**Hand-over after the visit to the state cement company**

They stack bags by hand at their packing plants and can no longer find the people. They will tender for four-axis palletizing robots, each on its own pedestal and with a tine gripper for bags. With the plants that follow, we plan on 200 a year.

What they need:

- Bags of 50 kg, about 600 mm long and 350 to 430 mm wide; 400 an hour.
- The pick-up tables stay. Their 60 mm rollers stand at 96 mm pitch, and the tines must pass between them.
- Bag centres anywhere from 1,100 to 2,000 mm from the machine's upright turning axis, at every layer from a 150 mm pallet to a stack top of 1,700 mm.
- Pallets on both sides of the table: 270° of swing.
- 130 kg at the tool flange, gripper included, because some plants will fit tools of their own. Those have the ISO 9409-1-80-6-M8 pattern.
- No bag let go when power or air fails.
- Feet within the existing foundation pads, 1,000 x 1,000 mm. At most 1,100 kg complete, for the plants' hoists.
- Cement dust: IP54. Supply is 400 V three-phase and air at 5 to 6 bar. The cells are fenced, and ISO 10218-1 applies.
- The tender scores spares: bearings and seals in trade sizes that the plants' own fitters can buy.

Bids above €30,000 without the control cabinet are thrown out, so our works cost has to stay near €20,000.

On our side: we are a machine builder with a good machining shop, but only two qualified welders. No single tool may cost more than €10,000.

# The design

## What the stack asks of the arm

The last bag must pass over a 1,700 mm stack. Shut tines hang 317 mm below the flange. With 50 mm to spare the flange is at 2,067 mm and the wrist pivot, 137 mm higher, at 2,204 mm.

The shoulder axis stands 1,085 mm above the floor and 175 mm in front of the swivel axis. The lower arm is 1,100 mm long, the forearm 1,300 mm, and the tool axis lies 190 mm beyond the wrist pivot. With 135° between the arms, shoulder and wrist are 2,219 mm apart:

- greatest reach: 2,219 + 175 + 190 = 2,584 mm
- over the stack: √(2,219² − 1,119²) + 365 = 2,281 mm
- nearest bag centre, at the worst height: about 960 mm

## Three choices that set the layout

| Choice | Option | At the brief's limits | Result |
|---|---|---|---|
| Shoulder's help | Gas balancer | gives 2.7 kN m at full reach | taken |
| | Counterweight | 2,700 / (9.81 × 0.5 m) = 550 kg; 1,545 kg in all | too heavy |
| | Drive alone | holds 6.8 kN m; the reducer is rated 4.9 | overloaded |
| Elbow drive | At the elbow | 67 kg rides there: 0.66 kN m more at the shoulder | taken |
| | Beside the shoulder | needs a crank, a push rod, more bearing pivots and a second turntable wall | costs more |
| Links | Iron castings | patterns and cores but no dies, little welding | taken |
| | Welded boxes | hundreds of large weldments a year for two welders | no capacity |

## Keeping the bag level without a motor

The four motors go to swivel, shoulder, elbow and tool. Two parallelograms in series keep the wrist level: a rear rod from turntable to a triangular plate at the elbow, and an upper rod from plate to wrist.

The payload tips the wrist with 130 × 9.81 × 0.19 = 242 N m. With the forearm at its upper limit, 15.5° above level, the upper rod's lever is 295 × sin 16° = 81 mm, so the payload puts 3.0 kN into it.

The rear rod bows out by 107 mm. At 85° forward its line passes 178 mm from the shoulder axis, where the arm's hub has a lug reaching about 170 mm. A straight rod 60 mm deep would hit it.

The pivots run in taper rollers, 32007 at the rod ends and 32008 at elbow and wrist.

## What each axis needs and gets

Swivel, shoulder and elbow each have the same 4.4 kW motor (28.4 N m), which saves on price and spares. Motor torque is taken at 80% efficiency.

| Axis | Need | Motor through gearing | Reducer rating | Speed |
|---|---|---|---|---|
| Swivel | est. 1,450 kg m² at 4.3 rad/s²: 6.2 kN m peak | 3.1 kN m, 7.9 peak | 2.5 kN m, used to 6.25 peak | 130°/s |
| Shoulder | est. 6.8 − 2.7 = 4.1 kN m held | 28.4 × 192.75 × 0.8 = 4.4 kN m | 4.9 kN m | 93°/s |
| Elbow | est. 3.2 kN m held | 28.4 × 162 × 0.8 = 3.7 kN m | 3.7 kN m | 111°/s |
| Tool | est. 6 kg m² to 6.5 rad/s in 0.25 s: 156 N m | 3.18 × 81 × 0.8 = 206 N m | 245 N m | 370°/s |

The swivel's bearings also carry the whole tilting moment: 130 × 9.81 × 2.58 = 3.3 kN m from the payload and an estimated 7.3 in all, arms included, at rest. Its reducer is therefore to be ordered with two taper roller bearings, 212 x 264 x 24, for 12 kN m, and the controller keeps a lift during a swing under 1.3 g. By estimate top speed gives 9.7 and that lift 0.3 × 6.6 more, 11.7 in all: the arms must be weighed, and the lift slowed if they are heavier.

At the swivel's end stop the peak torque gives 6,250 / 0.191 = 33 kN, taken by a steel post with a polyurethane buffer. That bends the post with 330 MPa; 42CrMo4 ordered quenched and tempered yields at 650.

## Combs that stay shut

Each comb has six 14 mm tines at the rollers' 96 mm pitch. At 1.5 g a 50 kg bag puts 368 N on a comb. Even at the tips, 0.13 m in, that is 48 N m. The 63 mm cylinder holds 1,560 N × 0.078 m = 122 N m at 5 bar.

Without air, a spring lock in the cylinder holds 2,140 × 0.078 = 167 N m. It engages only at full stroke, so hangers and cylinder lugs move along rows of holes to give 304, 364, 424 or 484 mm between the shut combs. The valve keeps its position without power.

## Materials and processes at 200 a year

| Pieces | Material | Process | What it asks of the shape |
|---|---|---|---|
| Base, turntable, arms, wrist, plate, rods, balancer bracket | ductile iron | sand cast, milled | 1 to 1.5° draft, about 3 mm stock, cored rooms |
| Pedestal, fork pockets | steel S235 | sawn tube and laser-cut plate, welded | leg tops bevelled for full welds |
| Pivot, crank and anchor pins, stop posts | 42CrMo4 | turned; rod and elbow pins' seats ground | radii on the crank pin, a taper on the swivel's post |
| Caps, sleeves, tool flange, motor adapter | C45 | turned, drilled | round forms |
| Swivel gears | 16MnCr5 | hobbed, case-hardened | bore ground afterwards |
| Gripper frame, hangers, swing arms, bars, hose tray's rim | aluminium 6061-T6 | laser, milled, sawn, rolled | plate and bar sections |
| Levers | C45 | laser, reamed | one thickness |
| Tines | stainless 304 | bent rod | one bend |
| Saddles, brackets, covers | S235 | laser, some bent | flat blanks |
| Tray lids; cable insert | acetal; EPDM | laser | flat sheet |

The lower arm's two reducer seats and its elbow pin bore are cut in one set-up, which keeps the axes parallel.

Motors, reducers, bearings, seals, balancer, air cylinders, valve and plugs are bought.

## Cables through 330° of swing

Nine cables and the air hose rise through a 62 mm tube in the hollow swivel reducer. They first lie once round the base's floor, so each has over a metre in which to twist by 165°. The harness then climbs the arm, with free loops at elbow and wrist. At the tool, hose and valve cable lie in a flat spiral that allows one turn each way.

## Assembly and service

1. Weld the pedestal: legs to the top plate, dressed flush inside, then the top rails between them. Ream its dowel holes and tap the four for the lifting eyes.
2. Join turntable, swivel reducer and base on the bench; bolt them to the pedestal.
3. Draw in the finished harness and close the connector plate.
4. Add the swivel motor, shoulder drive, lower arm and empty balancer, then forearm, wrist, rods and plate.
5. Fit the tool motor, lay the harness, charge the balancer and hang the gripper.

Reducers have a grease inlet and a drain, so new grease flushes out the old. The encoders' back-up cell is changed from outside.

A robot lifted by one side tips, so each side has two fork pockets. If only two of the four carry, each pulls with 995 × 9.81 / 2 = 4.9 kN, 125 mm outside the bolt heads. That bends its 15 mm plate with 180 MPa, where 12 mm would see 280 and yield. For the plants' hoists four M20 eyes come in the box. They screw into the top plate above the legs, hang from a frame that keeps the slings off the arm, and come out before a fork goes in. For either lift the lower arm leans 30° back with the forearm folded in, which by estimate keeps the centre of mass over the pedestal. By estimate it then stands 1.05 m above the floor, so 1.05 − 0.475 = 0.6 m above the eyes. The frame's own slings must therefore meet at least 1 m above the frame, or the robot can tip over on the hook.

## Check against the brief

| Target | Verdict |
|---|---|
| Centres 1,100 to 2,000 mm, stack 1,700 mm | met: about 960 to 2,281 mm |
| 270° swing | 330° as drawn; to be worked out with the swivel's new stop, which may take 30° at each end |
| 130 kg at the flange | not shown for the shoulder: on estimated masses its margin at full reach is only 0.3 kN m of 4.4, and gas 20 °C colder takes 2.7 × 20 / 293 = 0.2 of that. Weigh the arms and work out the balancer's charge anew; then to be tested |
| 400 bags an hour | to be tested: 9 s a bag, of which a loaded 90° swing takes 2.1 s |
| Bags 350 to 430 mm wide, 96 mm rollers | met: 304 to 484 mm in four steps; 14 mm tines in gaps of 36 mm |
| Tool pattern | met: six M8 on an 80 mm circle, 50 mm recess, 8 mm pin hole |
| No bag let go | missed: combs stay shut, but their ends are open, and a bag may slide out in an emergency stop. Braking with the swivel's peak torque puts at least 4.3 × 2.0 / 9.81 = 0.88 g on it, of 0.3 allowed. The combs need end stops that swing with them and pass the table's rollers; to be tested, also for room between laid bags |
| Feet within 1,000 x 1,000 mm | met: 790 x 880 mm |
| 1,100 kg | not shown: 995 kg by estimate; the new stops must keep within the 105 left, and the whole has to be weighed |
| 400 V, air at 5 to 6 bar | met: 400 V motors; the combs hold at 5 bar |
| IP54 | to be tested; drives and plugs are sealed, the hollow arms are open to dust. The gripper's bearings are listed as open 6005 and must become 6005-2RS |
| ISO 10218-1 | missed until swivel, shoulder and elbow have stops for an overrun at full speed; then to be tested with the cabinet's two-channel limits |
| Trade-size bearings and seals | met for the bearings at pivots and gripper: 32007, 32008 and 6005. The pivots' seals, 42 x 55 x 7 and 48 x 62 x 7, must be found in trade lists or changed; missed in the four reducers, whose main bearings come with them. The swivel's reducer is to special order and must be confirmed by its supplier. To ask the buyer: do complete exchange reducers score as spares? |
| €10,000 a tool | not costed; served by sand casting, which needs patterns and no dies. The turntable's pattern and core boxes must be quoted before release |
| €20,000 | not costed; served by four motors, three of them alike, by rods for levelling and by sand castings. The parts list has to be priced first |
| Two welders | not shown: 32 welded joints a robot, 6,400 a year; their hours are to be worked out |

Trade-offs that remain:

- The open comb ends limit a loaded gripper to 0.3 g along the bag. The loaded 90° swing then takes 2.1 s instead of 1.2.
- Elbow and tool have no hard stop. The swivel and shoulder buffers hold peak torque and an overrun at teaching speed, not one at full speed. A full-speed swing carries ½ × 1,450 × 2.27² = 3.7 kJ. Swivel, shoulder and elbow need stops that absorb such an overrun with full payload; their size has to be worked out. The swivel's must brake with more than the present 6.25 kN m, which would take 3.7 / 6.25 = 0.59 rad, or 34°, where 30° is to spare at each end.
- Each pick bends the pedestal's top, and without top rails the welds at the legs' inner corners would take it all. Four rails under the top plate take most of this bending: each has 134 cm⁴ against 9.8 in the half of the plate beside it. The legs have 10 mm walls for the rest; fatigue is to be tested. The rails cost 24 kg and more welding.

The model below still lacks the combs' end stops and the three axes' stops. It can't be released without them, nor before the supplier has confirmed the swivel's reducer and the turntable's pattern and core boxes are quoted; the question about spares is open too, and needs the buyer's answer before we bid.

design.py (build123d, millimetres) builds the pieces and their assembly, and ends with product, the parts list, where each made piece names the folder of its shop programs. Its other words: bodies: what moves as one, the first standing still; joins: how the copies of a body hold; joints: a tree, each at 0 in the pose drawn; stops: copies that meet at the end of a range; loops: pins that close a linkage; couples: gears, screws, belts and cables; cables: drawn only; order: each copy with the way it comes from, and how far; show: about six seconds of the product at work; stands: false if it is held, hung or bolted down; mounted: what a wall, door or bench holds; yearly: how many are made in a year; spec: the ratings, loads, sizes and flows of such a product; drives: what moves each axis; tools: tool points with their payload. Part 1 of 5:

FILE: design.py
"""Four-axis palletizing robot, 130 kg, on its pedestal, with a tine gripper for bags."""

import math
from collections import namedtuple
from functools import cache

from build123d import *


# ---------------------------------------------------------------- tables of machined features
# "way" is the side from which a feature is cut and "level" the place of its face along that axis.
WAYS = {"+X": (1, 0, 0), "-X": (-1, 0, 0), "+Y": (0, 1, 0), "-Y": (0, -1, 0), "+Z": (0, 0, 1), "-Z": (0, 0, -1)}
PITCH = {3: 0.5, 4: 0.7, 5: 0.8, 6: 1, 8: 1.25, 10: 1.5, 12: 1.75, 14: 2, 16: 2, 20: 2.5}
CLEARANCE = {3: 3.4, 4: 4.5, 5: 5.5, 6: 6.6, 8: 9, 10: 11, 12: 13.5, 16: 17.5, 20: 22}
STOCK, DRAFT, LEAD, OVER = 3, 1.5, 0.8, 0.5  # machining stock, draft in degrees, lead-in chamfer, a through cut's overrun
Facing = namedtuple("Facing", "way level at d stock", defaults=[STOCK])
Seat = namedtuple("Seat", "way level at d depth lead", defaults=[LEAD])
Slot = namedtuple("Slot", "way level ends width depth lead", defaults=[0.5])
# kind: drill, point (blind, with the cone), counterbore, sink, tap, tap through, ream, ream point, ream through
Holes = namedtuple("Holes", "way level points d depth kind")
CENTRE = (0, 0)


def polar(r, angle, at=CENTRE):
    return at[0] + r * math.cos(math.radians(angle)), at[1] + r * math.sin(math.radians(angle))


def circle_of(count, d, first=0, at=CENTRE):
    return [polar(d / 2, first + 360 * k / count, at) for k in range(count)]


def corners(x, y):
    return [(x, y), (-x, y), (-x, -y), (x, -y)]


def sign(way):
    return 1 if way[0] == "+" else -1


def spot(way, at, level):
    return Vector({"X": (level, *at), "Y": (at[0], level, at[1]), "Z": (*at, level)}[way[1]])


def mouth(way, at, level):
    return Plane(spot(way, at, level), x_dir=(0, 1, 0) if way[1] == "X" else (1, 0, 0), z_dir=WAYS[way]).location


def mouths(holes, lift=0):
    return [mouth(holes.way, at, holes.level + sign(holes.way) * lift) for at in holes.points]


# ---------------------------------------------------------------- axes
# Base and turntable measure from the base's mounting face. Links have X along them and Z toward the near side.
J2 = (-175, 610)
LOWER_ARM, FOREARM = 1100, 1300
LOWER_ARM_ANGLE, FOREARM_ANGLE, TOOL_ANGLE = 105, 224.5, 2
J1_RANGE, J2_RANGE, J3_RANGE, J4_RANGE = (-165, 165), (-40, 85), (25, 135), (-360, 360)  # J2 from upright, J3 between the arms
OVERRUN = 2  # degrees from a range's end to its hard stop
FOREARM_LIMITS = (164.5, 290)  # the controller keeps the forearm between 15.5 degrees above level and 20 past plumb
REAR_PIN, FRONT_PIN = polar(380, 23), polar(295, 148.5)  # short sides of the two parallelograms
J4_OFFSET, FLANGE_FACE = -190, -137
J3 = polar(LOWER_ARM, LOWER_ARM_ANGLE, J2)
WRIST = polar(FOREARM, FOREARM_ANGLE, J3)
POST_PIN = (J2[0] + REAR_PIN[0], J2[1] + REAR_PIN[1])

# ---------------------------------------------------------------- pedestal and fork pockets
PEDESTAL, PEDESTAL_HEIGHT, TOP_THICK = 700, 475, 15
TUBE, TUBE_WALL, TUBE_CORNER, LEG_AT, RAIL_AT = 80, 5, 8, 305, 140
LEG_WALL, LEG_CORNER, LEG_BEVEL = 10, 15, 8  # the legs are thick-walled, and bevelled at the top to be welded through
FOOT, FOOT_THICK, FOOT_SHIFT, FOOT_CORNER = 180, 12, 45, 20
LEG_LENGTH, RAIL_LENGTH = PEDESTAL_HEIGHT - TOP_THICK - FOOT_THICK, 2 * LEG_AT - TUBE
TOP_RAIL_AT = PEDESTAL_HEIGHT - TOP_THICK - TUBE / 2  # these four carry the top plate's edges
ANCHOR_HOLES, ANCHOR_HOLE, VENT = [(-63, -58), (63, -58)], 18, 14
SPARE_HOLES = corners(80, 235)
RAIL_VENT = Holes("-Z", -TUBE / 2, [CENTRE], 6, TUBE_WALL, "drill")
BOLT_X, BOLT_YS = 225, (160, 215)
BASE_BOLTS = [at for y in BOLT_YS for at in corners(BOLT_X, y)]
DOWEL_FIT = 0.02  # a dowel's reamer is this much under its size where it is pressed, and over where it slips
BASE_DOWEL, BASE_DOWELS = 12, [(x, sum(BOLT_YS) / 2) for x in (-BOLT_X, BOLT_X)]
TOP_DOWEL_HOLES = Holes("+Z", TOP_THICK, BASE_DOWELS, BASE_DOWEL - DOWEL_FIT, TOP_THICK, "ream through")
# A fork truck takes the robot by two pockets on each side, a crane by four M20 eyes above the legs, which come in the box
LIFT_EYES = Holes("+Z", TOP_THICK, corners(315, 315), 20, TOP_THICK, "tap through")
FORK_WIDTH, FORK_THICK, FORK_FROM, FORK_TO = 90, 15, -135, -415
POCKET_WIDTH, POCKET_HEIGHT = 120, 70

# ---------------------------------------------------------------- bought drives
Motor = namedtuple("Motor", "flange corner flange_thick frame length cap spigot bolts bolt shaft shaft_length shoulder key core socket pitch plug")
BIG_MOTOR = Motor(180, 112, 18, 176, 232, 100, 114.3, 200, 12, 35, 79, 10, 10, 110, 40, 1.5, 70)  # 4.4 kW, 28.4 N m, 71.6 peak, 3000 rpm at most
SMALL_MOTOR = Motor(100, 66, 10, 98, 160, 60, 95, 115, 8, 19, 45, 4, 6, 54, 23, 1, 46)  # 1 kW, 3.18 N m, 9.55 peak, 5000 rpm at most
# Lengths run back from the output face: the case begins, its flange begins and ends, the case ends, the carrier ends.
# Case and output are each located by a pilot and clocked by a dowel, which is pressed into them and stands out by its diameter.
# Old grease leaves through the carrier's port, on the side away from the nipple.
Reducer = namedtuple("Reducer", "flange spigot output case_from flange_from flange_to case_to length bore cord case_bolts case_bolt output_bolts output_bolt "
                                "ratio dowel case_dowel output_dowel ports")
J1_MOTOR_ANGLE, J1_MOTOR_TURN = 78, 135  # its place round the axis, and the way its sockets face
J2_OUTPUT_BOLTS = [polar(100, group + k) for group in (30, 150, 270) for k in (-27, -9, 9, 27)]
J3_OUTPUT_BOLTS = [polar(75, group + k) for group in (0, 120, 240) for k in (-36, -12, 12, 36)]
J4_CASE_BOLTS = [polar(61.5, 90 * k + a) for k in range(4) for a in (-15, 15)]
J2_CASE_R, J2_DOWEL_ANGLE = 152, 67.5
J1_REDUCER = Reducer(320, 280, 250, 20, 34, 62, 96, 106, 92, 4, circle_of(16, 300, J1_MOTOR_ANGLE + 11.25), 12, circle_of(12, 180, 15), 16,
                     59, 10, polar(150, J1_MOTOR_ANGLE + 180), (90, 0), [(0, -100)])
J2_REDUCER = Reducer(325, 284, 253, 10, 40, 68, 112, 127, 52, 4, circle_of(16, 2 * J2_CASE_R, 11.25), 12, J2_OUTPUT_BOLTS, 16,
                     192.75, 10, polar(J2_CASE_R, J2_DOWEL_ANGLE), polar(100, -30), [polar(76, 50)])
J3_REDUCER = Reducer(295, 255, 222, 12, 29, 55, 108, 120, 52, 4, circle_of(16, 276, 11.25), 12, J3_OUTPUT_BOLTS, 16,
                     162, 10, (-138, 0), polar(75, 60), [(-72, 0)])
J4_REDUCER = Reducer(133, 113, 94, 9, 30, 46, 56, 62, 30, 2, J4_CASE_BOLTS, 5, circle_of(12, 64, 15), 6, 81, 5, polar(61.5, 45), (32, 0), [])
J1_BEARING = (212, 264, 24)  # bore, outside and width of the swivel's two taper roller bearings, which stand back to back
J3_PILOT, GREASE_WAY = 184, 8  # the step on the elbow's output; the carriers' ports
PILOT_PLAY = 0.1  # seats of spigots are this much larger
SLOT_PLAY, SLOT_TRAVEL = 0.05, 0.1  # a dowel's slot is this much wider, and lets it stray along by this share of its size each way
J1_FACE, J2_FACE, J3_FACE, J4_FACE = 199, 82, 63, -75  # output faces
J1_MOTOR_FACE, J2_MOTOR_FACE, J3_MOTOR_FACE, J4_MOTOR_FACE = 393, -76, -86, 1
MOTOR_WALL = 26  # between a side reducer's room and its motor
MODULE, PINION_TEETH, WHEEL_TEETH, BACKLASH = 2.5, 36, 84, 0.12
J1_MOTOR_AT = polar(MODULE * (PINION_TEETH + WHEEL_TEETH) / 2, J1_MOTOR_ANGLE)
WHEEL_AT, WHEEL_WIDTH, WHEEL_BORE, WHEEL_RECESS, WHEEL_WEB = 320, 25, 100, 140, 16
WHEEL_HOLES = Holes("+Z", WHEEL_WEB, circle_of(6, 120), CLEARANCE[6], WHEEL_WEB, "drill")
PINION_AT, PINION_WIDTH, PINION_LENGTH, PINION_HUB = J1_MOTOR_FACE - BIG_MOTOR.shaft_length - 1, 35, 70, 50
KEY_DEPTH, KEY_LENGTH = 3.3, 50
WASHER, WASHER_THICK, LOCK_WASHER = 42, 5, 2
CABLE_TUBE, CABLE_BORE, TUBE_FLANGE, TUBE_FLANGE_THICK, TUBE_LENGTH = 70, 62, 108, 8, 190
ADAPTER_HEIGHT = J4_MOTOR_FACE - J4_FACE - J4_REDUCER.flange_to
FLANGE_D, FLANGE_THICK, FLANGE_NECK, FLANGE_RECESS, FLANGE_PILOT = 100, 25, 78, 50, 40  # ISO 9409-1-80-6-M8
FLANGE_LENGTH = J4_FACE - FLANGE_FACE
TOOL_CIRCLE, TOOL_PIN, RECESS_DEPTH = 80, 8, 6
TOOL_BOLTS, TOOL_DOWEL = circle_of(6, TOOL_CIRCLE, 30), [(TOOL_CIRCLE / 2, 0)]


def motor_bolts(motor, at=CENTRE, turn=0):
    return circle_of(4, motor.bolts, 45 + turn, at)


def moved(points, at):
    return [(x + at[0], y + at[1]) for x, y in points]


def dowel_slot(r, way, level, place, at=CENTRE):
    """Takes the free end of a reducer's dowel. It points at the pilot, which alone centres the reducer; its flanks only clock it."""
    reach, angle = math.hypot(*place), math.degrees(math.atan2(place[1], place[0]))
    return Slot(way, level, [polar(reach + s * SLOT_TRAVEL * r.dowel, angle, at) for s in (-1, 1)], r.dowel + SLOT_PLAY, 1.2 * r.dowel)


# Mastering: the encoders are zeroed with a gauge across each joint. At J1 a key stands in a groove of the base and one of the stop lug.
# At J2, 15 degrees forward, a stepped pin passes the lower arm into the reducer's dowel hole; at J3, 60.5 between the arms, it passes the forearm's lug
# into the lower arm; at J4 it passes the wrist's nose into the tool flange. The gauges are tools
ZERO_KEY, ZERO_PIN, J4_ZERO_PIN, J3_ZERO, J4_ZERO = 16, 10, 6, (168, 36), -98


# ---------------------------------------------------------------- passive pivots
# mouth: the clear bore that the cage needs beside a cup's thin face; throat: the cup's bore at its thick face
Pivot = namedtuple("Pivot", "pin outside width cup mouth throat sleeve seal nut cap screws")
ROD_PIVOT = Pivot(35, 62, 18, 14, 59, 50.5, 42, 55, 52, 86, 73)  # taper rollers 32007
MAIN_PIVOT = Pivot(40, 68, 19, 14.5, 65, 57, 48, 62, 58, 90, 78)  # taper rollers 32008
GAP, LIP, SLEEVE, SPACER, NUT, SEAL, CAP_THICK, CAGE = 4, 2, 14, 5, 9, 7, 5, 5
SHIM, SHIM_PACK = 0.5, 1  # the pack is peeled until the cap seats with no end play
HEAD, HEAD_THICK, EYE, EYE_THICK, PIN_THREAD, NUT_WASHER = 60, 6, 44, 36, 11.5, 2.5
PRESS, SLIDE = 0.04, 0.05  # a shaft over and under its hole
# The inner cone of a pair sits on k5 and the outer one slides on g6. The locknut draws both tight on a spacer, whose ground width sets the preload.
CONE_PRESS, CONE_SLIDE = 0.01, 0.02


def housing_length(p):
    return SLEEVE - GAP + 2 * p.width + SPACER + NUT + 2


def cup_depth(p):
    """From the cap's seat to the outer cup of a pair."""
    return NUT + 2 + p.width - p.cup


def cored(p):
    return p.seal - 14


def housing(p, way, level, at, length=None, play=0):
    """The cups' seat, room for the cage, the seal's seat, the lip that it stops on and the cap's screws, all cut from the cap's side."""
    length = length or housing_length(p)
    cage, seal, lip = length + GAP - SLEEVE - p.width + p.cup + play, length + GAP - SLEEVE, length - LIP
    steps = [(p.outside - PRESS, 0, cage, LEAD), (p.mouth, cage, seal, 0), (p.seal, seal, lip, 1), (p.seal - 5, lip, length + OVER, 0)]
    return [*[Seat(way, level - sign(way) * top, at, d, floor - top, lead) for d, top, floor, lead in steps],
            Holes(way, level, circle_of(4, p.screws, 45, at), 4, 10, "tap")]


def pin_seat(way, level, at):
    """Recess for a rod pin's head, and the bore that it is pressed into."""
    return [Seat(way, level, at, HEAD + 1, HEAD_THICK, 0), Seat(way, level - sign(way) * HEAD_THICK, at, ROD_PIVOT.pin, EYE_THICK - HEAD_THICK + OVER)]


# ---------------------------------------------------------------- base
BASE_FOOT_R, BASE_TOP_R, BASE_HEIGHT, BASE_WALL, NECK_R, NECK_WALL, NECK_TOP = 198, 180, 147, 32, 136, 25, 216
FEET, FEET_THICK, PAD_TOP, RIB_ANGLES = 254, 27, 34, (25, 60)
BOX_END, BOX_HALF, BOX_CEILING, NECK_CEILING, STOP_AT, STOP_BOSS, STOP_BOSS_R = 295, 98, 126, 174, (191, 0), 163, 36
# The posts are thick enough for their drives' peak torque: 33 kN and 330 MPa at the swivel, 73 kN and 340 MPa at the shoulder
STOP_POST, STOP_SEAT, STOP_FOOT, STOP_COLLAR, BUFFER, BUFFER_LENGTH = 32, 44, 56, 52, 44, 28
BASE_FRONT = [(-STOCK, -206, 88), (BASE_HEIGHT - 1, -186, 80)]  # the flat front at its foot and at its top: height, face, half width
BASE_GROOVE, BASE_GROOVE_FLOOR = [(-198, 0), (-156, 0)], BASE_HEIGHT - 4
BASE_SPARE = Holes("+Z", BASE_HEIGHT, [(0, -158)], 6, 10, "tap")  # for a cable holder, shut by a screw
J1_POST_LENGTH, J2_POST_LENGTH = 98, 32
PANEL_SCREWS = [(y, z) for y in (-84, 84) for z in (20, 75, 130)]
BASE_HOLES = Holes("+Z", PAD_TOP, BASE_BOLTS, CLEARANCE[20], PAD_TOP, "drill")
BASE_HOLDS = Holes("+Z", FEET_THICK, corners(178, 206), 7, FEET_THICK + STOCK, "drill")  # for the mill's fixture
BASE_HOLD_HEADS = Holes("-Z", 0, BASE_HOLDS.points, 18, 8, "point")
BASE_TOP = [Facing("+Z", NECK_TOP, CENTRE, 2 * NECK_R + 4), Seat("+Z", NECK_TOP, CENTRE, J1_REDUCER.output + PILOT_PLAY, NECK_TOP - J1_FACE),
            Seat("+Z", J1_FACE, CENTRE, CABLE_TUBE + PILOT_PLAY, J1_FACE - NECK_CEILING + STOCK),
            Holes("+Z", J1_FACE, J1_REDUCER.output_bolts, CLEARANCE[16], J1_FACE - NECK_CEILING + STOCK, "drill"),
            Seat("+Z", STOP_BOSS, STOP_AT, STOP_SEAT, STOP_FOOT + 1), dowel_slot(J1_REDUCER, "+Z", J1_FACE, J1_REDUCER.output_dowel)]
DRAIN_R, DRAIN_AT = -J1_REDUCER.ports[0][1], (NECK_CEILING + J1_FACE) / 2
J1_DRAIN = Holes("+Y", NECK_R + 1, [(0, DRAIN_AT)], 10, 13, "tap")  # under the reducer, on the far side
J1_DRAIN_WAYS = [Holes("+Y", J1_DRAIN.level, J1_DRAIN.points, GREASE_WAY, J1_DRAIN.level - DRAIN_R, "point"),
                 Holes("+Z", J1_FACE, [(0, DRAIN_R)], GREASE_WAY, J1_FACE - DRAIN_AT, "point")]
TUBE_SCREWS = Holes("-Z", NECK_CEILING, circle_of(4, 92, 45), 6, 14, "tap")
# One of the pedestal's dowels places the base. The other only clocks it, in a slot that lets their pitch stray by 2 each way
BASE_DOWEL_HOLE, DOWEL_LEAD = Holes("-Z", 0, BASE_DOWELS[:1], BASE_DOWEL + PILOT_PLAY, 16, "ream"), 1.5
BASE_DOWEL_SLOT = moved([(-2, 0), (2, 0)], BASE_DOWELS[1])
BASE_UNDER = [Facing("-Z", NECK_CEILING, CENTRE, 210), TUBE_SCREWS, BASE_DOWEL_HOLE]
PANEL_HOLES = Holes("+X", BOX_END, PANEL_SCREWS, 6, 14, "tap")

# connector plate and battery board
PANEL_SIZE, PANEL_THICK, PANEL_MIDDLE, SILL = (188, 142), 3, 73, 8
Socket = namedtuple("Socket", "at flange screws rear thread pitch")  # MIL-DTL-5015 shells of two sizes, so that the cables can't be swapped
SIGNAL_SOCKET = Socket((-36, 92), 51, corners(20, 20), 36, 44.5, 25.4 / 18)
POWER_SOCKET = Socket((30, 91), 70, corners(27.8, 27.8), 57, 63.5, 25.4 / 16)
SOCKETS, AIR_INLET, EARTH_STUD = [SIGNAL_SOCKET, POWER_SOCKET], (-50, 46), (-50, 18)
SOCKET_SCREWS = [at for socket in SOCKETS for at in moved(socket.screws, socket.at)]
BOARD_SIZE, BOARD_AT, BOARD_THICK, STANDOFF = (60, 30), (0, 33), 1.6, 15
BOARD_HOLES, BOARD_PLUG, CELL_PLUG = corners(26, 11), (-8, 10.5), (-3, -10)
# The encoders' cell lies in a sealed holder, and is changed from outside by its screw cap.
CELL_AT, CELL, CELL_LENGTH, CELL_BORE, CELL_FLOOR = (53, 28), 14.5, 50.5, 15, -32
HOLDER, HOLDER_BORE, HOLDER_BACK, HOLDER_FLOOR, HOLDER_BEZEL, HOLDER_NECK = 20, 16, -40, -35, 3, 11
CELL_SPRING, SPRING_SEAT = 8, -37
# The ten leads are tied as one bundle to a bracket on the plate, which takes their twist and pull off the sockets.
BUNDLE, BUNDLE_SHEET, BUNDLE_SEAT, BUNDLE_FOOT, BUNDLE_REACH, BUNDLE_TIES = 37, 4, 14, 38, 160, (125, 150)
BUNDLE_HOLES = Holes("-Z", -BUNDLE_SHEET, [(-9, 28), (9, 28)], CLEARANCE[6], BUNDLE_SHEET, "drill")

# ---------------------------------------------------------------- turntable
SKIRT_BOTTOM, BAND_AT, DECK_UNDER, DECK_TOP, GEAR_ROOM = 215, 297, 346, 382, 353
DRUM_R, BAND_R = 167, 170  # the skirt goes round the reducer's flange
DECK = [(0, 0, BAND_R + 2), (-57, -225, -58), (42, -248, 14), (181, -248, 14), (258, -160, -58), (236, -86, 16), (240, 0, 16)]
MOTOR_PAD = [(-92, 0, 8), (154, 0, 8), (*J1_MOTOR_AT, 118)]  # behind the cheek
MOTOR_SEAT = [(J1_MOTOR_AT[0] + x, J1_MOTOR_AT[1] + y, 40) for x, y in ((0, -74), (100, 0), (100, 150), (-100, 150), (-100, 0))]
PINION_BULGE = [(-30, 0, 8), (92, 0, 8), (*J1_MOTOR_AT, 66)]
CHEEK_R, CHEEK_NEAR, CHEEK_FAR, WALL_TOP, MOTOR_BOSS_R = 168, 35, -30, 535, 134
# The balancer's push and each swing twist the cheek: it runs into the wall and the deck with radii, behind the arm's hub
CHEEK_SWEEP, CHEEK_FILLET, RELIEF_FILLET = 90, 25, 12
CHEEK = [(-158, 362, 12), (236, 362, 12), (230, WALL_TOP - 14, 14), (84, WALL_TOP + 1 + CHEEK_SWEEP, -CHEEK_SWEEP), (*J2, CHEEK_R), (-282, 348, -110)]
CHEEK_RELIEFS = [(247, 38), (0, 38)]  # angle and radius; they end the wall round the reducer's flange before it gets thin
ARCH = [(-28, 414, 14), (28, 414, 14), (0, 436, 37)]
J1_LUG, J1_LUG_HALF = [(-188, 246, 12), (-160, 234, 10), (-158, 372, 10), (-175, 372, 10)], 21
LUG_GROOVE, LUG_GROOVE_FLOOR = [(-212, 0), (-178, 0)], 238
POST_NEAR, POST_FOOT = 80, (92, 246)
POST = [(112, 500, 14), (216, 500, 14), (*POST_PIN, EYE + 1)]
LIFT_TOP, LIFT_WIDTH = 806, 112  # boss for the eye that lifts the turntable alone
LIFT_HOLE = Holes("+Z", LIFT_TOP, [(J2[0], 20)], 16, 24, "tap")
PLINTH_POCKET = (169, 448), (90, 112)  # keeps the wall even
POST_RECESS = [(124, 555, 10), (203, 555, 10), (192, 698, 10), (152, 698, 10)]
BRACKET_SEAT, BRACKET_EDGE = 375, -118
J2_STOP_R, J2_STOP_ANGLE, J2_STOP_BOSS, J2_STOP_BOSS_R = 205, -27, 54, 40  # behind the balancer
J2_STOP_AT = polar(J2_STOP_R, J2_STOP_ANGLE, J2)
BALANCER_PLANE, BALANCER_CRANK, BALANCER_ANCHOR = 190, (0, 120), (212, 461)
BRACKET_BOLTS, BRACKET_DOWELS = [(x, -BALANCER_PLANE) for x in (52, 112, 172)], [(x, -BALANCER_PLANE) for x in (82, 142)]
SADDLE_SCREWS, DECK_SADDLE = [(-10, 0), (10, 0)], (9, -158)
J1_FLANGE_SEAT, J2_FLANGE_SEAT, J3_FLANGE_SEAT = J1_FACE + J1_REDUCER.flange_to, J2_FACE - J2_REDUCER.flange_to, J3_FACE - J3_REDUCER.flange_to
J4_FLANGE_SEAT = J4_FACE + J4_REDUCER.flange_from
J1_CASE_HOLES = Holes("-Z", J1_FLANGE_SEAT, J1_REDUCER.case_bolts, 12, 25, "tap")
J1_CASE_DOWEL = dowel_slot(J1_REDUCER, "-Z", J1_FLANGE_SEAT, J1_REDUCER.case_dowel)
J1_MOTOR_HOLES = Holes("+Z", J1_MOTOR_FACE, motor_bolts(BIG_MOTOR, J1_MOTOR_AT, 45), 12, 22, "tap")
J2_CASE_HOLES = Holes("-Y", -J2_FLANGE_SEAT, moved(J2_REDUCER.case_bolts, J2), 12, 22, "tap")
J2_CASE_DOWEL = dowel_slot(J2_REDUCER, "-Y", -J2_FLANGE_SEAT, J2_REDUCER.case_dowel, J2)
J2_MOTOR_HOLES = Holes("+Y", -J2_MOTOR_FACE, motor_bolts(BIG_MOTOR, J2), 12, 18, "tap")  # blind, so that no grease gets out
J2_GREASE = Holes("+Y", -J2_MOTOR_FACE, [polar(106, 180, J2)], 10, 29, "tap through")
J1_GREASE = Holes("+X", BAND_R, [(0, 330)], 10, 34, "tap through")
BRACKET_HOLES = Holes("+Z", BRACKET_SEAT, BRACKET_BOLTS, 16, 28, "tap through")
BRACKET_DOWEL_HOLES = Holes("+Z", BRACKET_SEAT, BRACKET_DOWELS, 10 - DOWEL_FIT, 14, "ream")
DECK_SADDLE_HOLES = Holes("+Z", BRACKET_SEAT, moved([(y, x) for x, y in SADDLE_SCREWS], DECK_SADDLE), 6, 12, "tap")
INPUT_SEAL, INPUT_SEAL_AT, INPUT_WAY, INPUT_CORE = 72, 12, 62, 56  # pressed in from the reducer's side, up to a shoulder
TUBE_SEAL, SEAL_WIDTH, TUBE_WAY, PINION_WAY = 85, 8, CABLE_TUBE + 4, 100
# The leads that pass the swivel: diameter, angle in the rubber insert that shuts the tube's way, and place in the bundle below it
LEADS = {"J1 power": (14, 52, (9, 7.5)), "J1 encoder": (7, 91, (1.5, 15)), "J2 power": (14, 130, (-5.5, 6.5)), "J2 encoder": (7, 169, (-15, 2)),
         "J3 power": (14, 207, (-9, -7)), "J3 encoder": (7, 246, (-2, -15)), "air": (10, 279, (6.5, -12)), "J4 power": (9, 315, (3, -3)),
         "valve": (6, 345, (13.5, -8)), "J4 encoder": (7, 13, (15, -1.5))}
GROMMET, GROMMET_THICK, LEAD_RING, SLIT = TUBE_WAY + 1, 8, 23, 0.3  # in two layers; the radius that the leads stand on
TURNTABLE_UNDER = [Facing("-Z", SKIRT_BOTTOM, CENTRE, 2 * DRUM_R + 4, 7),
                   Seat("-Z", SKIRT_BOTTOM, CENTRE, J1_REDUCER.flange + 3, J1_FLANGE_SEAT - SKIRT_BOTTOM),
                   Seat("-Z", J1_FLANGE_SEAT, CENTRE, J1_REDUCER.spigot + PILOT_PLAY, J1_REDUCER.case_to - J1_REDUCER.flange_to + 2),
                   Facing("-Z", GEAR_ROOM, CENTRE, 100),
                   Seat("-Z", GEAR_ROOM, CENTRE, TUBE_SEAL, SEAL_WIDTH), Seat("-Z", GEAR_ROOM + SEAL_WIDTH, CENTRE, TUBE_WAY, 45, 0), J1_CASE_HOLES, J1_CASE_DOWEL]
TURNTABLE_TOP = [Seat("+Z", J1_MOTOR_FACE, J1_MOTOR_AT, BIG_MOTOR.spigot + PILOT_PLAY, 5), Seat("+Z", J1_MOTOR_FACE - 5, J1_MOTOR_AT, PINION_WAY, 40, 0),
                 BRACKET_HOLES, BRACKET_DOWEL_HOLES, DECK_SADDLE_HOLES]
TURNTABLE_NEAR = [Facing("-Y", -J2_FLANGE_SEAT, J2, 2 * CHEEK_R + 1), Seat("-Y", -J2_FLANGE_SEAT, J2, J2_REDUCER.spigot + PILOT_PLAY, 47), J2_CASE_HOLES,
                  J2_CASE_DOWEL, Seat("-Y", -J2_MOTOR_FACE - MOTOR_WALL, J2, INPUT_SEAL, MOTOR_WALL - INPUT_SEAL_AT, 1.5),
                  Seat("-Y", -J2_STOP_BOSS, J2_STOP_AT, STOP_SEAT, STOP_FOOT + 1)]
POST_FAR = POST_NEAR - housing_length(ROD_PIVOT)
TURNTABLE_FAR = [Facing("+Y", -J2_MOTOR_FACE, J2, 2 * MOTOR_BOSS_R + 4), Seat("+Y", -J2_MOTOR_FACE, J2, BIG_MOTOR.spigot + PILOT_PLAY, 5),
                 Seat("+Y", -J2_MOTOR_FACE - 5, J2, INPUT_WAY, INPUT_SEAL_AT - 5 + OVER, 0), J2_MOTOR_HOLES, J2_GREASE,
                 Facing("+Y", -POST_FAR, POST_PIN, 98, POST_FAR + 6), *housing(ROD_PIVOT, "+Y", -POST_FAR, POST_PIN)]

# balancer, its bracket and clevis
BRACKET_X, BRACKET_HALF, BRACKET_THICK, UPRIGHT_FACE, UPRIGHT_TOP, UPRIGHT_AT, CLEVIS_THICK = (30, 195), 71, 15, 135, 157, 54, 30
# Between the uprights the foot is thicker: a web leads their pull to the bolts, and a tongue runs on between the clevis blocks
BRACKET_FLOOR, BRACKET_WEB, BRACKET_TONGUE = 25, ((83, 0), (98, 92)), ((151, 0), (80, 48))
CLEVIS_LENGTH, CLEVIS_FROM, CLEVIS_TO, CLEVIS_LUG, CLEVIS_SCREWS = 60, 19, 155, 28, (36, 138)
CLEVIS_EYE = (BALANCER_ANCHOR[0] - UPRIGHT_FACE, BALANCER_ANCHOR[1] - BRACKET_SEAT)
BALANCER_PIN, BALANCER_EYE, STROKE = 30, 44, (-125, 24)
# An M16 bolt through the crank pin draws its collar onto the arm. At 29 kN the journal bends with 105 MPa, less than the bolt presses it
CRANK_JOURNAL, BALANCER_COLLAR, CRANK_SEAT, PIN_FOOT, CRANK_FILLET, CRANK_WASHER, CRANK_WASHER_THICK = 40, 76, 50, 22, 2.5, 54, 6
CRANK_AT = polar(BALANCER_CRANK[1], LOWER_ARM_ANGLE + 90, J2)
BALANCER_LENGTH = math.dist(CRANK_AT, BALANCER_ANCHOR)
BALANCER_ANGLE = math.degrees(math.atan2(BALANCER_ANCHOR[1] - CRANK_AT[1], BALANCER_ANCHOR[0] - CRANK_AT[0]))
BRACKET_UNDER = [Holes("-Z", 0, [(x, 0) for x, _ in BRACKET_BOLTS], CLEARANCE[16], BRACKET_FLOOR + STOCK, "drill"),
                 Holes("-Z", 0, [(x, 0) for x, _ in BRACKET_DOWELS], 10 + DOWEL_FIT, BRACKET_FLOOR + STOCK, "ream through")]
BRACKET_SPOTS = Holes("+Z", BRACKET_FLOOR, BRACKET_UNDER[0].points, 27, 1.5, "counterbore")
UPRIGHT_HOLES = Holes("+X", UPRIGHT_FACE, [(y, z) for y in (-UPRIGHT_AT, UPRIGHT_AT) for z in CLEVIS_SCREWS], 12, 24, "tap")
CLEVIS_HOLES = [Holes("+X", CLEVIS_LENGTH, [(y, 0) for y in CLEVIS_SCREWS], d, depth, kind)
                for d, depth, kind in ((CLEARANCE[12], CLEVIS_LENGTH, "drill"), (20, 13, "counterbore"))]
CLEVIS_LOCK = Holes("+X", CLEVIS_EYE[0] + CLEVIS_LUG, [(CLEVIS_EYE[1], 0)], 8, CLEVIS_LUG - 10, "tap through")
CLEVIS_BORE = Seat("+Z", CLEVIS_THICK / 2, CLEVIS_EYE, BALANCER_PIN, CLEVIS_THICK)

# ---------------------------------------------------------------- lower arm: rows of x, y0, y1, z0, z1
ARM_FAR, ARM_PARTING, ARM_WALL, ARM_EDGE = 58, 89, 21, 18
LOWER_ARM_ROWS = [(20, -135, 135, 58, 134), (70, -134, 134, 58, 143), (135, -131, 131, 58, 168), (205, -127, 127, 58, 170), (330, -122, 122, 58, 167),
                  (525, -116, 116, 58, 155), (700, -109, 109, 58, 137), (840, -104, 104, 58, 123), (1000, -99, 99, 58, 122), (1085, -97, 97, 58, 121)]
ARM_ROOM = (168, 975)
HUB_R, HUB_FAR, HUB_RIM, HUB_FLOOR, HUB_CUP_R, CRANK_FACE = 140, 77, 138, 116, 127, 143
HEAD_R, HEAD_FACE = 101, 120
ARM_WINDOWS, WINDOW_SIZE = (395, 670), (116, 88)
SADDLE_BOSSES = [((282, 5), 172, 0), ((772, 20), 142, -42)]  # place, height of the face, the way that the saddle points
HUB_RELIEF = (60, 95), (120, 130)  # the hub's wall is cut down beside the balancer's eye
ARM_SPARE = Holes("+Z", 122, [(836, 0)], 6, 10, "tap")  # for a cable holder, shut by a screw
ARM_SPARE_SPOT = Holes("+Z", ARM_SPARE.level + 2, ARM_SPARE.points, 13, 2, "counterbore")
REAR_LUG = [(17, -163, 9), (49, -159, 9), (54, -120, 9), (12, -120, 9)]
BOTTOM_LUG = [(-146, 112, 9), (-168, 60, 9), (-110, 30, 9), (-84, 90, 9)]
# Two dogs behind the hub meet the shoulder's buffer with the flank on X; the tip of the rear one stands out above the lug
DOG, DOG_FACES = [(125, 7, 7), (J2_STOP_R, 7, 7), (J2_STOP_R - 3, 26, 7), (112, 70, 7)], (60, 110)
DOG_ANGLES = [J2_STOP_ANGLE - 90 - end + s * (OVERRUN + math.degrees(math.asin(BUFFER / 2 / J2_STOP_R))) for end, s in zip(J2_RANGE, (1, -1))]
ELBOW = (LOWER_ARM, 0)
# Room in the arm's far rear edge for the post and the rear rod's eye, until the buffer is squashed flat
SCOOP_AT = polar(math.hypot(*REAR_PIN), math.degrees(math.atan2(REAR_PIN[1], REAR_PIN[0])) - 90 - J2_RANGE[0] + OVERRUN)
SCOOP, SCOOP_WALL = Seat("-Z", ARM_FAR, SCOOP_AT, 2 * EYE + 28, 67, 0), 15
COVER_R, COVER_THICK = 122, 2
COVER_HOLES = Holes("+Z", HUB_FLOOR, circle_of(3, 120, 30), 5, 10, "tap")
HUB_BOLTS = Holes("+Z", HUB_FLOOR, J2_OUTPUT_BOLTS, 26, 17, "counterbore")  # under the cover
HEAD_BOLTS = Holes("+Z", HEAD_FACE, moved(J3_REDUCER.output_bolts, ELBOW), 26, 17, "counterbore")
CRANK_THREAD = Holes("+Z", CRANK_FACE - PIN_FOOT - 1, [BALANCER_CRANK], 16, 25, "tap")
J2_DRAIN = Holes("+Z", HUB_FLOOR, J2_REDUCER.ports, 10, HUB_FLOOR - J2_FACE, "tap through")
J3_DRAIN = Holes("+Z", HEAD_FACE, moved(J3_REDUCER.ports, ELBOW), 10, 13, "tap")
J2_ZERO_HOLE = Holes("+Z", 166, [polar(J2_CASE_R, J2_DOWEL_ANGLE - LOWER_ARM_ANGLE)], ZERO_PIN + DOWEL_FIT, 166 - ARM_FAR, "ream through")
OUTPUT_DOWELS = [dowel_slot(J2_REDUCER, "-Z", J2_FACE, J2_REDUCER.output_dowel), dowel_slot(J3_REDUCER, "-Z", J3_FACE, J3_REDUCER.output_dowel, ELBOW)]
SADDLE_HOLES = [Holes("+Z", level, [polar(x, angle, at) for x, _ in SADDLE_SCREWS], 6, 12, "tap") for at, level, angle in SADDLE_BOSSES]
ARM_NEAR = [Facing("+Z", HEAD_FACE, ELBOW, 2 * HEAD_R + 6), Facing("+Z", CRANK_FACE, BALANCER_CRANK, 90),
            *[Facing("+Z", level, at, 68) for at, level, _ in SADDLE_BOSSES],
            Seat("+Z", CRANK_FACE, BALANCER_CRANK, CRANK_SEAT, PIN_FOOT + 1, CRANK_FILLET + 0.5), CRANK_THREAD, HUB_BOLTS, HEAD_BOLTS, COVER_HOLES,
            *SADDLE_HOLES]
ARM_THROUGH = [Holes("+Z", HUB_FLOOR, HUB_BOLTS.points, CLEARANCE[16], HUB_FLOOR - HUB_FAR, "drill"),
               Holes("+Z", HEAD_FACE, HEAD_BOLTS.points, CLEARANCE[16], HEAD_FACE - ARM_FAR, "drill"),
               Holes("+Z", HEAD_FACE, J3_DRAIN.points, GREASE_WAY, HEAD_FACE - J3_FACE, "drill")]
ARM_FAR_SIDE = [Facing("-Z", ARM_FAR, ELBOW, 2 * HEAD_R + 6), Facing("-Z", HUB_FAR, CENTRE, 2 * HUB_R + 2),
                Seat("-Z", HUB_FAR, CENTRE, J2_REDUCER.output + PILOT_PLAY, J2_FACE - HUB_FAR),
                Seat("-Z", ARM_FAR, ELBOW, J3_PILOT + PILOT_PLAY, J3_FACE - ARM_FAR), Seat("-Z", J3_FACE, ELBOW, HEAD + 1, HEAD_THICK + 1, 0),
                Seat("-Z", J3_FACE + HEAD_THICK + 1, ELBOW, MAIN_PIVOT.pin, HEAD_FACE - J3_FACE - HEAD_THICK - 1 + OVER), SCOOP, *OUTPUT_DOWELS,
                Holes("-Z", ARM_FAR, [polar(J3_ZERO[0], J3_ZERO[1] + FOREARM_ANGLE - LOWER_ARM_ANGLE, ELBOW)], ZERO_PIN + DOWEL_FIT, 12, "ream")]

# ---------------------------------------------------------------- forearm; -Y is its top
FOREARM_ROWS = [(30, -119, 100, -50, 50), (180, -115, 82, -50, 50), (380, -102, 76, -50, 50), (600, -86, 68, -49, 49), (800, -68, 58, -47, 47),
                (1020, -55, 51, -45, 45), (1200, -51, 50, -44, 44), (1290, -46, 46, -43, 43)]
FOREARM_WALL, FOREARM_EDGE, FOREARM_ROOM = 12, 16, (165, 1235)
ROOT_R, MOTOR_SEAT_R, TIP_R, TIP_HALF, TIP = 150, 126, 49, 70, (FOREARM, 0)  # the root goes round the reducer's flange
TIP_NECK_R, TIP_NECK_AT = 33, 55  # the upper rod passes over the neck
FOREARM_SLOTS, SLOT_SIZE = (298, 1054), (112, 26)
ROOT_LUG, ROOT_LUG_HALF = [(118, 60, 10), (160, 60, 10), (140, 102, 13), (90, 106, 10)], 30
ROOT_PAD, ROOT_PAD_FAR, ROOT_PAD_FACE = (56, 34), -44, -154  # a saddle on the root takes the end of the elbow's loop
ROOT_SADDLE = (-50, ROOT_PAD_FAR / 2)
ROOT_SADDLE_HOLES = Holes("-Y", ROOT_PAD_FACE, moved(SADDLE_SCREWS, ROOT_SADDLE), 6, 12, "tap")
CLIP_PADS = [(372, -108), (855, -69), (975, -62)]  # along the forearm, height of the face
CLIP_HOLES = [Holes("-Y", level, [(x, 0)], 6, 9, "tap") for x, level in CLIP_PADS]
J3_CASE_HOLES = Holes("+Z", J3_FLANGE_SEAT, J3_REDUCER.case_bolts, 12, 22, "tap")
J3_CASE_DOWEL = dowel_slot(J3_REDUCER, "+Z", J3_FLANGE_SEAT, J3_REDUCER.case_dowel)
J3_ZERO_HOLE = Holes("+Z", ROOT_LUG_HALF, [polar(*J3_ZERO)], ZERO_PIN + DOWEL_FIT, 2 * ROOT_LUG_HALF, "ream through")
PIN_LOCK = Holes("+Y", TIP_R, [(FOREARM, 0)], 8, TIP_R - MAIN_PIVOT.pin / 2 + 1, "tap through")
J3_MOTOR_HOLES = Holes("-Z", J3_MOTOR_FACE, motor_bolts(BIG_MOTOR), 12, 18, "tap")
J3_GREASE = Holes("-Z", J3_MOTOR_FACE, [(-102, 0)], 10, MOTOR_WALL + 1, "tap through")
FOREARM_NEAR = [Facing("+Z", J3_FLANGE_SEAT, CENTRE, 2 * ROOT_R + 2),
                Seat("+Z", J3_FLANGE_SEAT, CENTRE, J3_REDUCER.spigot + PILOT_PLAY, J3_REDUCER.case_to - J3_REDUCER.flange_to + 2), J3_CASE_HOLES,
                J3_CASE_DOWEL, Seat("+Z", J3_MOTOR_FACE + MOTOR_WALL, CENTRE, INPUT_SEAL, MOTOR_WALL - INPUT_SEAL_AT, 1.5),
                Facing("+Z", TIP_HALF, TIP, 2 * TIP_NECK_R + 4), Seat("+Z", TIP_HALF, TIP, MAIN_PIVOT.pin, 2 * TIP_HALF + OVER)]
FOREARM_FAR = [Facing("-Z", J3_MOTOR_FACE, CENTRE, 2 * MOTOR_SEAT_R + 8), Seat("-Z", J3_MOTOR_FACE, CENTRE, BIG_MOTOR.spigot + PILOT_PLAY, 5),
               Seat("-Z", J3_MOTOR_FACE + 5, CENTRE, INPUT_WAY, INPUT_SEAL_AT - 5 + OVER, 0), J3_MOTOR_HOLES, Facing("-Z", -TIP_HALF, TIP, 2 * TIP_NECK_R + 4)]

# ---------------------------------------------------------------- triangular plate and rods
PLATE_FAR, PLATE_PARTING, PLATE_NEAR = HEAD_FACE + GAP, 141, HEAD_FACE + GAP + EYE_THICK
PLATE_HUB = PLATE_FAR + housing_length(MAIN_PIVOT)
PLATE = [(0, 2, 62), (348, -304, -398), (*REAR_PIN, 47), (45, 848, -700), (*FRONT_PIN, 48), (-272, 22, -82)]
PLATE_RECESS = [(0, 6, 45), (348, -304, -412), (285, 118, 8), (285, 157, 8), (45, 848, -714), (-186, 158, 8), (-197, 111, 8)]
ELBOW_BRACKET_SEAT = Seat("-Z", PLATE_FAR + 4, (182, 32), 188, 6, 0)  # sunk so that the bracket passes the lower arm's cast face by 7
ELBOW_BRACKET_HOLES = Holes("-Z", ELBOW_BRACKET_SEAT.level + ELBOW_BRACKET_SEAT.depth, [(135, 64), (205, 92)], 5, 14, "tap")
PLATE_NEAR_SIDE = [Facing("+Z", PLATE_HUB, CENTRE, 104), *housing(MAIN_PIVOT, "+Z", PLATE_HUB, CENTRE),
                   *[f for at in (REAR_PIN, FRONT_PIN) for f in (Facing("+Z", PLATE_NEAR, at, 2 * EYE + 6), *pin_seat("+Z", PLATE_NEAR, at))]]
PLATE_FAR_SIDE = [*[Facing("-Z", PLATE_FAR, at, 2 * EYE + 6) for at in (REAR_PIN, FRONT_PIN)], ELBOW_BRACKET_SEAT, ELBOW_BRACKET_HOLES]
ROD_NEAR = PLATE_FAR - GAP
ROD_FAR = ROD_NEAR - housing_length(ROD_PIVOT)
REAR_ROD_DEPTH, REAR_ROD_BOW, UPPER_ROD_DEPTH, ROD_THICK, ROD_RIM, ROD_WEB, ROD_RIB = 60, 107, 54, 32, 9, 14, 12
REAR_ROD_MID, UPPER_ROD_MID = ROD_NEAR - EYE_THICK / 2, ROD_FAR + EYE_THICK / 2
REAR_ROD_NEAR = [Facing("+Z", ROD_NEAR, at, 2 * EYE + 6) for at in (CENTRE, ELBOW)] + pin_seat("+Z", ROD_NEAR, CENTRE)
REAR_ROD_FAR = [Facing("-Z", ROD_NEAR - EYE_THICK, CENTRE, 2 * EYE + 6), Facing("-Z", ROD_FAR, ELBOW, 2 * EYE + 6), *housing(ROD_PIVOT, "-Z", ROD_FAR, ELBOW)]
UPPER_ROD_NEAR = [Facing("+Z", ROD_NEAR, CENTRE, 2 * EYE + 6), Facing("+Z", ROD_FAR + EYE_THICK, TIP, 2 * EYE + 6)]
UPPER_ROD_FAR = [Facing("-Z", ROD_FAR, at, 2 * EYE + 6) for at in (CENTRE, TIP)] + housing(ROD_PIVOT, "-Z", ROD_FAR, CENTRE) + pin_seat("-Z", ROD_FAR, TIP)

# ---------------------------------------------------------------- wrist: X to the rear, Y up
CHEEK_IN, CHEEK_OUT = ROD_FAR + EYE_THICK + GAP, 112
WRIST_CUP_DEPTH, INNER_BOSS_R = 14, 40  # the upper rod passes the inner boss until the forearm is 18 degrees above level
WRIST_BOSS = TIP_HALF + SLEEVE + MAIN_PIVOT.width + WRIST_CUP_DEPTH
WRIST_EYE, WRIST_EYE_R, WRIST_BOSS_R = CHEEK_IN + housing_length(ROD_PIVOT), 53, 49
NEAR_CHEEK = [(-224, -70, 10), (-150, -68, 12), (0, 2, 47), (-256, 149, 44), (-335, -38, -100)]
FAR_CHEEK = [(-224, -70, 10), (-150, -68, 12), (0, 2, 47), (-212, -36, 22)]
CHEEK_RIM = [(-224, -70, 9), (-150, -68, 11), (0, 2, 46), (-38, 56, 8), (-82, -12, -24), (-222, -45, 9)]
WRIST_FLOOR = [(-223, -68, 10), (-150, -66, 12), (-80, -52, 10), (-223, -59, 10)]
WRIST_WINDOW, WRIST_WINDOW_R, NOSE_END, J4_BOSS_R = (-150, 42), 36, -108, 69
J4_AT = (J4_OFFSET, 0)
J4_CASE_HOLES = Holes("+Y", J4_FLANGE_SEAT, moved(J4_REDUCER.case_bolts, J4_AT), 5, 12, "tap")
J4_CASE_DOWEL = dowel_slot(J4_REDUCER, "+Y", J4_FLANGE_SEAT, J4_REDUCER.case_dowel, J4_AT)
NOSE_BORE = FLANGE_NECK + 5
NOSE_ZERO_HOLE = Holes("+Z", 52, [(J4_OFFSET, J4_ZERO)], J4_ZERO_PIN + DOWEL_FIT, 13, "ream through")
WRIST_CLIP_HOLE = Holes("-Z", -CHEEK_OUT - 3, [(-130, -50)], 6, 9, "tap")  # holds the end of the wrist's loop
NOSE_RIB, NOSE_RIB_HALF = [(-144, -106, 2), (-136, -106, 2), (-126, -91, -8), (-110, -69, 2), (-144, -69, 2)], 12
NOSE_CLIP_HOLE = Holes("+X", J4_OFFSET + 56, [(-101, 0)], 6, 8.5, "tap")  # in the rib

WRIST_TOP = [Facing("+Y", J4_FLANGE_SEAT, J4_AT, 2 * J4_BOSS_R + 4, 6), Seat("+Y", J4_FLANGE_SEAT, J4_AT, J4_REDUCER.spigot + PILOT_PLAY, 23),
             Seat("+Y", J4_FLANGE_SEAT - 23, J4_AT, J4_REDUCER.output + 4, 9, 0), J4_CASE_HOLES, J4_CASE_DOWEL]


def wrist_side(way):
    return [Facing(way, sign(way) * WRIST_BOSS, CENTRE, 2 * WRIST_BOSS_R + 4),
            *housing(MAIN_PIVOT, way, sign(way) * WRIST_BOSS, CENTRE, WRIST_BOSS - TIP_HALF - GAP, play=0.5)]


WRIST_NEAR = [*wrist_side("+Z"), Facing("+Z", WRIST_EYE, FRONT_PIN, 2 * WRIST_EYE_R + 4), *housing(ROD_PIVOT, "+Z", WRIST_EYE, FRONT_PIN)]
WRIST_FAR = wrist_side("-Z")
ADAPTER_HOLES = [Holes("+Z", ADAPTER_HEIGHT, J4_REDUCER.case_bolts, CLEARANCE[5], ADAPTER_HEIGHT, "drill"),
                 Holes("+Z", ADAPTER_HEIGHT, motor_bolts(SMALL_MOTOR), 8, 14, "tap")]
FLANGE_HOLES = [Holes("-Z", 0, J4_REDUCER.output_bolts, CLEARANCE[6], FLANGE_LENGTH, "drill"), Holes("-Z", 0, J4_REDUCER.output_bolts, 11, 16, "counterbore"),
                Holes("-Z", 0, TOOL_BOLTS, 8, 13, "tap"), Holes("-Z", 0, TOOL_DOWEL, TOOL_PIN + 0.01, 10, "ream")]
FLANGE_PINS = [dowel_slot(J4_REDUCER, "+Z", FLANGE_LENGTH, J4_REDUCER.output_dowel),
               Holes("-Y", -FLANGE_NECK / 2, [(0, J4_ZERO - FLANGE_FACE)], J4_ZERO_PIN + DOWEL_FIT, 6, "ream point")]
J4_GREASE = Holes("-X", -FLANGE_D / 2, [(0, 20.5)], 6, 6, "tap")
# Grease goes in at the flange's rim, up its middle, through the reducer and out at the adapter's plug
J4_GREASE_WAYS = [Holes("-X", -FLANGE_D / 2, J4_GREASE.points, 4, FLANGE_D / 2, "point"),
                  Holes("+Z", FLANGE_LENGTH + 3, [CENTRE], 8, FLANGE_LENGTH - 14, "point")]
J4_DRAIN = Holes("-X", -J4_REDUCER.flange / 2, [(0, 13)], 6, 21, "tap through")

# ---------------------------------------------------------------- harness fittings
HARNESS, FOREARM_HARNESS, SHEET = 32, 24, 3
SADDLE_FOOT, SADDLE_RISE, SADDLE_SEAT, SADDLE_WIDTH, TIES = 44, 18, 66, 36, (42, 78)
ELBOW_BRACKET = [(98, 8), (150, 4), (154, -12), (116, -40), (132, -70), (218, -70), (252, -4), (250, 50), (236, 52), (258, 80), (214, 108), (122, 76)]
ELBOW_BRACKET_THICK, HOSES = 4, 16  # the air hose with the valve's cable tied on top of it
ELBOW_BRACKET_SINKS = Holes("-Z", 0, ELBOW_BRACKET_HOLES.points, 5, ELBOW_BRACKET_THICK, "sink")

# ---------------------------------------------------------------- gripper: origin at the tool flange, X along the bag
FRAME_SIZE, FRAME_THICK, FRAME_EAR = (352, 570), 12, (60, 185)  # an ear at each end carries a cylinder
# Each comb is set to the bag by moving its hangers and its cylinder's lug along rows of holes: 304, 364, 424 or 484 between the shut combs,
# and 440 to 620 between the open tips. It is drawn at the narrowest
WIDTH_STEP, WIDTHS = 30, 4
SHAFT, SHAFT_ENDS, SHAFT_Y, SHAFT_Z = 25, (-174, 226), 165, -92
HANGER_X, HANGER_THICK, HANGER_R = 152, 36, 30
BALL_OUTSIDE, BALL_RING, BALL_WIDTH = 47, 32, 12  # bearing 6005
SWING_X, SWING_WIDTH, SWING_HUB, COMB_OPEN = 114, 20, 25, 45
BAR, BAR_LENGTH, BARS_AT, BAR_OFFSET = 20, 520, (51, 135), -3
TINE, TINE_PITCH, TINES, TINE_FROM, TINE_KNEE, TINE_TIP, TINE_BEND, TINE_RADIUS = 14, 96, 6, 32, 200, 130, 82, 28
# A tine is threaded only at the upper bar. Its plain shank takes the bag's moment in the lower bar, under which a set collar takes knocks from below.
TINE_THREAD, TINE_NUT, TINE_COLLAR, TINE_COLLAR_WIDTH = 40, 7, 25, 12
TINE_XS = [TINE_PITCH * (k - (TINES - 1) / 2) for k in range(TINES)]
CYLINDER_X, CYLINDER_BORE, CYLINDER_STROKE, LEVER, LEVER_THICK, CLEVIS_PIN = 214, 63, 60, 80, 15, 12
LEVER_OPEN, LUG_Y, LUG_Z = 130, 125, -52  # the lever stands at about 77 degrees to the rod when the comb is shut
ROD_END = polar(LEVER, LEVER_OPEN, (SHAFT_Y + LUG_Y, SHAFT_Z - LUG_Z))  # from the lug's pin
CYLINDER_LENGTH, CYLINDER_TILT = math.hypot(*ROD_END), math.degrees(math.atan2(ROD_END[1], ROD_END[0]))
HOLE_ROW = [WIDTH_STEP * (k - 0.5) for k in range(WIDTHS + 1)]  # outward from a hanger or a lug, whose screws take two neighbours
VALVE_AT, VALVE_SCREWS = (76, -250), [(-16, 0), (16, 0)]
# The hose's spiral lies in a flat tray: a rolled rim with a gap for the way out, and two lids that leave the wrist's clip free.
# It is as high as hose and cable on top of each other, a little over the gripper's deck
RIM_R, RIM_WIDTH, RIM_HEIGHT, TRAY_EXIT, TRAY_GAP, LID_BORE, LID_THICK = 171, 10, 20, 315, 30, 168, 2
LID_SPAN, CLIP_REACH, FRAME_CLIP_TURN = 180 - TRAY_GAP / 2, 22, 75
LID_SCREWS, RIM_SCREWS = (7.5, LID_SPAN / 2, LID_SPAN - 7.5), (20, LID_SPAN - 50, LID_SPAN + 50, 2 * LID_SPAN - 20)  # angles from the rim's end
FRAME_CLIP_AT = polar(CLIP_REACH, FRAME_CLIP_TURN - 90, polar(RIM_R, TRAY_EXIT))
SPIGOT_STEM = 20  # the spigot centres the frame in the flange's recess


# ================================================================ modelling tools
def turned(profile):
    """A solid of revolution about Z from points (r, z)."""
    return Solid.revolve(Face(Wire.make_polygon([(r, 0, z) for r, z in profile])), 360, Axis.Z)


def ring_profile(bore, outside, z0, z1, edge=0.0):
    a, b = bore / 2, outside / 2
    if not edge:
        return [(a, z0), (b, z0), (b, z1), (a, z1)]
    return [(a + edge, z0), (b - edge, z0), (b, z0 + edge), (b, z1 - edge), (b - edge, z1), (a + edge, z1), (a, z1 - edge), (a, z0 + edge)]


def ring(bore, outside, z0, z1):
    return turned(ring_profile(bore, outside, z0, z1))


def block(x, y, z):
    """A box between pairs of coordinates."""
    return Solid.make_box(x[1] - x[0], y[1] - y[0], z[1] - z[0], Plane((x[0], y[0], z[0])))


def belt(circles):
    """The outline that runs anticlockwise round circles (x, y, r); a negative r is a hollow curve."""
    pairs = list(zip(circles, circles[1:] + circles[:1]))
    heads = [math.atan2(b[1] - a[1], b[0] - a[0]) - math.asin((b[2] - a[2]) / math.dist(a[:2], b[:2])) for a, b in pairs]
    edges = []

    def on(c, head):
        return c[0] + c[2] * math.sin(head), c[1] - c[2] * math.cos(head)

    for k, (a, b) in enumerate(pairs):
        come, go = heads[k - 1], heads[k]
        turn = (go - come) % math.tau if a[2] > 0 else -((come - go) % math.tau)
        edges += [Edge.make_three_point_arc(on(a, come), on(a, come + turn / 2), on(a, go)), Edge.make_line(on(a, go), on(b, go))]
    return Face(Wire(edges))


def disc(at, r):
    return Face(Wire.make_circle(r, Plane((*at, 0))))


def oblong(at, size, r):
    return belt([(at[0] + x, at[1] + y, r) for x, y in corners(size[0] / 2 - r, size[1] / 2 - r)])


def groove(ends, width):
    return belt([(*at, width / 2) for at in ends])


def prism(outline, z0, z1):
    return Solid.extrude(Pos(0, 0, z0) * outline, (0, 0, z1 - z0))


def inset(outline, by):
    """The rim of an outline of tangent lines and arcs, moved inward."""
    edges = []
    for e in outline.outer_wire().order_edges():
        a, b, c = (e @ t + outline.normal_at().cross(e % t) * by for t in (0, 0.5, 1))
        edges.append(Edge.make_circle(e.radius - by, Plane(e.arc_center)) if e.is_closed
                     else Edge.make_line(a, c) if e.geom_type == GeomType.LINE else Edge.make_three_point_arc(a, b, c))
    return Wire(edges)


def drafted(outline, root, top, edge=0):
    """The outline drawn from root to top with the pattern's draft, its far edge rounded."""
    rims = [Pos(0, 0, root) * inset(outline, 0), Pos(0, 0, top) * inset(outline, abs(top - root) * math.tan(math.radians(DRAFT)))]
    solid = Solid.make_loft(rims, ruled=True)
    return solid.fillet(edge, solid.edges().group_by(Axis.Z)[-1 if top > root else 0]) if edge else solid


def slab(outline, z0, parting, z1, edge=0):
    """A cast body that draws both ways from its parting."""
    return drafted(outline, parting, z0, edge).fuse(drafted(outline, parting, z1, edge))


def cast_hole(at, d, z0, parting, z1):
    """A hole that the two halves of the mould form, d across at the parting."""
    slope = math.tan(math.radians(DRAFT))
    return Pos(*at) * turned([(0, z0), (d / 2 + slope * (parting - z0), z0), (d / 2, parting), (d / 2 + slope * (z1 - parting), z1), (0, z1)])


def shelf(outline, z0, z1, reach=400):
    """A level plate of a casting that draws along Y: it thins by one degree from the parting."""
    fall = reach * math.tan(math.radians(1))
    wedge = Face(Wire.make_polygon([(-reach, y, z) for y, z in ((0, z0), (reach, z0 + fall), (reach, z1 - fall), (0, z1), (-reach, z1 - fall),
                                                                (-reach, z0 + fall))]))
    return (prism(outline, z0 - 1, z1 + 1) & Solid.extrude(wedge, (2 * reach, 0, 0))).solid()


def row_at(rows, x):
    """The row at x, on a smooth curve through the given rows that never overshoots them."""
    rates = [[(v - u) / (b[0] - a[0]) for u, v in zip(a, b)] for a, b in zip(rows, rows[1:])]
    slopes = [rates[0], *([2 * p * q / (p + q) if p * q > 0 else 0 for p, q in zip(a, b)] for a, b in zip(rates, rates[1:])), rates[-1]]
    k = max(i for i in range(len(rows) - 1) if rows[i][0] <= x)
    h = rows[k + 1][0] - rows[k][0]
    t = (x - rows[k][0]) / h
    return [(1 + 2 * t) * (1 - t) ** 2 * a + t * (1 - t) ** 2 * h * p + t * t * (3 - 2 * t) * b + t * t * (t - 1) * h * q
            for a, b, p, q in zip(rows[k], rows[k + 1], slopes[k], slopes[k + 1])]
